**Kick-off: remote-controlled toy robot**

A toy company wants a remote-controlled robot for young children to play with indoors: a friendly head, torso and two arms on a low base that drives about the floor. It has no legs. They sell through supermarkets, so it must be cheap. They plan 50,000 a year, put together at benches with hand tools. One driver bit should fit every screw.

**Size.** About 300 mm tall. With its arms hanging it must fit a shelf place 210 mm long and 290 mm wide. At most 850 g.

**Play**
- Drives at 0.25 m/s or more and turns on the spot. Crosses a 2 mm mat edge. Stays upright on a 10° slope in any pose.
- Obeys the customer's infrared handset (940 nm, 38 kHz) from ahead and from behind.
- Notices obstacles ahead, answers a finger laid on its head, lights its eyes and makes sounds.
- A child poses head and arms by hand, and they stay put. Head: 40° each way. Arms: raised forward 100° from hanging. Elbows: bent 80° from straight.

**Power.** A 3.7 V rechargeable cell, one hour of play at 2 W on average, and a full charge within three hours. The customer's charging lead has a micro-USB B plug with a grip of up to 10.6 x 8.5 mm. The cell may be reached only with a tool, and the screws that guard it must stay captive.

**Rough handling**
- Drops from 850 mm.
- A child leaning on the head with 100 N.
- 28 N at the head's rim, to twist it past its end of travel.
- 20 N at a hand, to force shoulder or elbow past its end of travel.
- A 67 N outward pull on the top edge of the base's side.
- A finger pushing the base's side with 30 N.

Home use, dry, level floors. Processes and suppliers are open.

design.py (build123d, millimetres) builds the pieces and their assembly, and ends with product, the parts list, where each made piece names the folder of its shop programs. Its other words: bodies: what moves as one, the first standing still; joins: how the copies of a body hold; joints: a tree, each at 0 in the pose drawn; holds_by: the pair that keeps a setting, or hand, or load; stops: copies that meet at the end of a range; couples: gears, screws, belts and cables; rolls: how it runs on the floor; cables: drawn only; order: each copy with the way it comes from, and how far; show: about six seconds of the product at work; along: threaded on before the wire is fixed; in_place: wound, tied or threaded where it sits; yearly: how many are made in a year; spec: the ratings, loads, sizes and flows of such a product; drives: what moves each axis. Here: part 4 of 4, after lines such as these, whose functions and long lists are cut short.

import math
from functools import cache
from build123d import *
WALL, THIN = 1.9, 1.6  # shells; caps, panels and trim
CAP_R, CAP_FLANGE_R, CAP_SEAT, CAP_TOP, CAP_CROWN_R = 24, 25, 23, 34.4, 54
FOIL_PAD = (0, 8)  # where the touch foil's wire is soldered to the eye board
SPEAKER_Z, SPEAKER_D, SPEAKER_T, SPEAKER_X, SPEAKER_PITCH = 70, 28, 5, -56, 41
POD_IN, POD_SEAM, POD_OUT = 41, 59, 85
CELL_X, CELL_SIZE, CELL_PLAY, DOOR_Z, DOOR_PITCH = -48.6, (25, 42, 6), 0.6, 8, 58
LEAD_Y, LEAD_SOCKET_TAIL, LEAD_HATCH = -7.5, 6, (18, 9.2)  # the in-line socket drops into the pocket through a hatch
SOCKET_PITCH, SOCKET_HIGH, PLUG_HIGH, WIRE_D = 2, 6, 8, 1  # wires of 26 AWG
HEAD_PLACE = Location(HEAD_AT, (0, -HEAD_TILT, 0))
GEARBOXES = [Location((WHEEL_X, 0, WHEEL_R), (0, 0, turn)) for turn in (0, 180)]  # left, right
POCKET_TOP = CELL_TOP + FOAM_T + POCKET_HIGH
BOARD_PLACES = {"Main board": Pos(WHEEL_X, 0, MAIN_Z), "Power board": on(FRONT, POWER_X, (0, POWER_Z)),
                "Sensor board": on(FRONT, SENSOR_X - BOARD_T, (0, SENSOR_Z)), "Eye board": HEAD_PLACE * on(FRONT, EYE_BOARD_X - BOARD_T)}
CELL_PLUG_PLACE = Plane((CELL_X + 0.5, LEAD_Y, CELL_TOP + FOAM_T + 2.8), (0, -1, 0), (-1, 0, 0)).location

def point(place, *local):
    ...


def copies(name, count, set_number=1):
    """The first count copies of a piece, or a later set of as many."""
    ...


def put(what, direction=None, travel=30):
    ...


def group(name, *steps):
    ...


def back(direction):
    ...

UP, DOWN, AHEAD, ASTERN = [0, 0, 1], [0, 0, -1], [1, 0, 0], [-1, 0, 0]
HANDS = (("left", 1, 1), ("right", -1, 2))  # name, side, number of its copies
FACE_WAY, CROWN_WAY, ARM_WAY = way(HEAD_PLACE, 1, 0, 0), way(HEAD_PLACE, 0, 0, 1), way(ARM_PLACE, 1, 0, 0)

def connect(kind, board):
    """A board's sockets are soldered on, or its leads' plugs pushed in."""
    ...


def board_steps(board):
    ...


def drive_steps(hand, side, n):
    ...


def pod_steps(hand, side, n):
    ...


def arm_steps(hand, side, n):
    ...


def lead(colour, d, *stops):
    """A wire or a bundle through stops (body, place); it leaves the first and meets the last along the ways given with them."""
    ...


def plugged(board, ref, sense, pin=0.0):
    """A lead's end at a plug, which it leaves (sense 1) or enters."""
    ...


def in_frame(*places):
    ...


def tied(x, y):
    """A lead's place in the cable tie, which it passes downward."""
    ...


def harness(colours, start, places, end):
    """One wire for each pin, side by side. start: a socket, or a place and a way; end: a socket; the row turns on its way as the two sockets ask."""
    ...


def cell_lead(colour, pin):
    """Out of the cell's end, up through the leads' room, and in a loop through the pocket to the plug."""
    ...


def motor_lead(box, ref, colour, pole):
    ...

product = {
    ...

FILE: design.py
    # Supply rails
    #   VBUS  5 V 0.31 A from the USB socket to the charger (power board), which charges the cell at 0.3 A and watches its thermistor; the lamp beside the socket is lit until the cell is full
    #   VBAT  3.7 V (3.0 to 4.2) from the cell, by its plug behind the door and the cell lead to the power board
    #   VSW   3.7 V 1.5 A at most, after the resettable fuse and the transistor that the power switch works, on the supply lead to the main board; the switch cuts the drives
    #   +3V3  3.3 V 0.1 A from the main board's regulator, for controller and memory, and on the sensor and head leads
    # Loads and inputs
    #   left and right motor   the two bridges of a DRV8847, held to 0.6 A each by their sense resistors; a red and a black wire from main J2 and J3
    #   speaker                PAM8302 amplifier; two wires from main J4
    #   obstacle sensor        hooded emitter and 38 kHz receiver, which also hears the handset from ahead; sensor lead from main J5
    #   rear receiver          on the power board, fed from VSW; it hears the handset from behind, and pulls the same input low through a diode and the supply lead's third wire
    #   eye lamps, touch pad   transistor and AT42QT1010 on the eye board; head lead from main J6, through the neck; one wire to the foil
    #   charging               the supply lead's second wire tells the controller, which then keeps the motors off
    # The leads between body and chassis reach their plugs while body and pods are held 100 mm above the chassis, which then lies open on all sides
    # A dot of hot-melt glue relieves each soldered end, at the motors, the speaker and the foil; the dots are left out
    "cables": [
        *(cell_lead(colour, pin) for pin, colour in zip((-1, 0, 1), ("white", "black", "red"))),
        *harness("red black white", (tuple(point(CELL_PLUG_PLACE, 0, -0.55, -LEAD_SOCKET_TAIL)), tuple(AHEAD)), in_frame(
            (CELL_X + 10, LEAD_Y, POCKET_TOP + 1), (-38, -12, 38), (-30, -24, 56), (-24, -26, 80), (-30, -20, 98), (-39, -16, 88), (-38, -13, 62)), ("Power board", "BT1")),
        *harness("red yellow blue black black", ("Power board", "J2"), [*in_frame((-40, 14, 57), (-37, 20, 78), (-28, 20, 98), (-13, 9, 96)), tied(-2.2, 0), *in_frame((-9, 3, 60))], ("Main board", "J1")),
        *(motor_lead(box, ref, colour, pole) for box, ref in zip(GEARBOXES, ("J2", "J3")) for colour, pole in (("red", 1), ("black", -1))),
        *(lead(colour, WIRE_D, ("frame", (SPEAKER_X + 2.6, 3 * pole, SPEAKER_Z - 10), AHEAD), *in_frame((-38, pole, 68), (-36, pole - 2, 92), (-20, pole + 4, 107), (-4, pole + 12, 98)),
               tied(0.55 * pole, 2.9), *in_frame((pole - 1, 13, 60)), plugged("Main board", "J4", -1, pole / 2)) for colour, pole in (("yellow", 1), ("white", -1))),
        *harness("red blue white black", ("Sensor board", "J1"), [*in_frame(
            (0, 0, 140), (-11, 0, 132), (-22, 6, 116), (-20, 14, 90), (-6, 24, 68), (16, 20, 76), (20, 12, 98), (5, 4, 97)), tied(2.2, 0), *in_frame((10, -1, 61), (30, -3, 62))], ("Main board", "J5")),
        *harness("red orange green black", ("Eye board", "J1"), [("head", point(HEAD_PLACE, -1, 0, -16)), ("head", point(HEAD_PLACE, 0, 0, -31)), *in_frame(
            (0, 0, 208), (-16, 0, 194), (6, -10, 178), (-20, -9, 152), (-22, -10, 118), (-18, -14, 90), (-6, -24, 68), (16, -20, 76), (20, -14, 98), (4, -6, 97)), tied(0, -0.6), *in_frame((8, -10, 61))], ("Main board", "J6")),
        lead("green", WIRE_D, ("head", point(BOARD_PLACES["Eye board"], *FOIL_PAD, 0), back(FACE_WAY)), ("head", point(HEAD_PLACE, 5, 0, 16)), ("head", point(HEAD_PLACE, 0, 0, CAP_TOP - THIN - 0.2), CROWN_WAY)),
    ],

    "order": [
        *(step for hand in HANDS for steps in (drive_steps, pod_steps, arm_steps) for step in steps(*hand)),
        group("main board", put("Main board-1"), connect("Socket", "Main board")),
        group("sensor board", *board_steps("Sensor board")),
        group("eye board", *board_steps("Eye board")),
        group("power board", *board_steps("Power board"), put(["Power switch-1", "Switch knob-1"], ASTERN, 10), put(["USB socket-1", "Charge lamp-1", "Rear receiver-1"], ASTERN, 10)),
        group("cap", put("Head cap-1"), put("Touch foil-1", back(CROWN_WAY), 15)),
        group("neck", put("Neck post-1"), put("Neck friction ring-1", UP)),
        group("head", put("Head front-1"), put("Eye window-1", back(FACE_WAY), 45), put("Eye diffuser-1", back(FACE_WAY), 40), put("@eye board", back(FACE_WAY)),
              put(copies("Eye screw", 2), back(FACE_WAY)), put([*copies("Ear", 2)], back(FACE_WAY)), put("@cap", back(FACE_WAY), 35), put("@neck", back(FACE_WAY), 35),
              put("Head rear-1", back(FACE_WAY), 40), put(copies("Head screw", 4), back(FACE_WAY), 45), put("Nape cover-1", back(FACE_WAY), 15)),
        group("belly", put("Belly window-1"), put("Emitter hood-1", ASTERN), put("@sensor board", ASTERN), put(copies("Sensor board screw", 2), ASTERN)),
        group("strap", put("Speaker clamp-1"), put("Speaker pad-1", ASTERN, 10)),
        group("cell", put("Cell-1"), put("Cell pad-1", UP, 10)),
        group("door", put("Cell door-1"), put(copies("Door screw", 2), DOWN, 15), put(copies("Door screw retainer", 2), UP, 10)),
        group("back", put("Body rear-1"), put("Speaker-1", AHEAD, 70), put("@strap", AHEAD, 70), put(copies("Speaker screw", 2), AHEAD, 70),
              put("@power board", AHEAD, 80), put(copies("Power board screw", 2), AHEAD, 70)),
        group("body", put("Body front-1"), put("Chest plate-1", AHEAD, 15), put("@belly", AHEAD, 45), put(copies("Belly screw", 2), ASTERN), put("@head", ASTERN, 50),
              put("@left arm", ASTERN, 40), put("@right arm", ASTERN, 40), put(["@left pod", "@right pod"], ASTERN, 110), put("@back", ASTERN, 80), put(copies("Body screw", 6), ASTERN, 80)),
        put("Chassis-1"),
        put("@left drive", UP), put("@right drive", UP, 45), put(copies("Gearbox screw", 4), UP),
        put("@main board", UP), put(copies("Main board screw", 4), UP, 20),
        # Body and pods are held 100 mm up while their leads are plugged in and tied, and the cell lead's socket is dropped through its hatch
        connect("Plug", "Main board"), put("Lead socket-1", UP, 20), {"put": ["Cable tie-1"], "in_place": "tied"},
        put("@body", UP, 100), put([*copies("Chassis screw", 4), *copies("Lug screw", 4)], DOWN, 20),
        {"put": ["Cell plug-1"], "path": [[-4.8, 0, 0], [0, 0, -25]]}, put("@cell", DOWN, 20), put("@door", DOWN, 15),
    ],
    "show": [
        {"light": True, "move": {"roll": 280}, "seconds": 1.2},
        {"move": {"neck": 40, "right shoulder": 110, "right elbow": 30}, "seconds": 1.2},
        {"move": {"neck": -40, "right elbow": -45, "left shoulder": 110, "left elbow": -45}, "seconds": 1.2},
        {"move": {"neck": 0, "right shoulder": 0, "left shoulder": 0, "right elbow": 0, "left elbow": 0}, "seconds": 1.2},
        {"move": {"roll": 0}, "seconds": 1.2},
    ],
    "spec": {"size": [None, None, 300], "grams": 650, "volts": 3.7, "watts": 2, "run_hours": 1, "use": "toy, indoor", "drop_mm": 850,
             # A child's hand twists the head at its rim, forces an arm at the fist (the left one is its mirror), leans on the toy, and pulls a pod outward as hard as the toy standard's tension test
             "loads": [{"joint": "neck", "newtons": 28}, {"joint": "right shoulder", "newtons": 20}, {"joint": "right elbow", "newtons": 20},
                       {"on": "Head cap-1", "newtons": 100, "way": DOWN, "at": point(HEAD_PLACE, 0, 0, CAP_TOP)},
                       {"on": "Right pod outer-1", "newtons": 67, "way": [0, -1, 0], "at": [32, -POD_SEAM - 2, 88]}]},
}
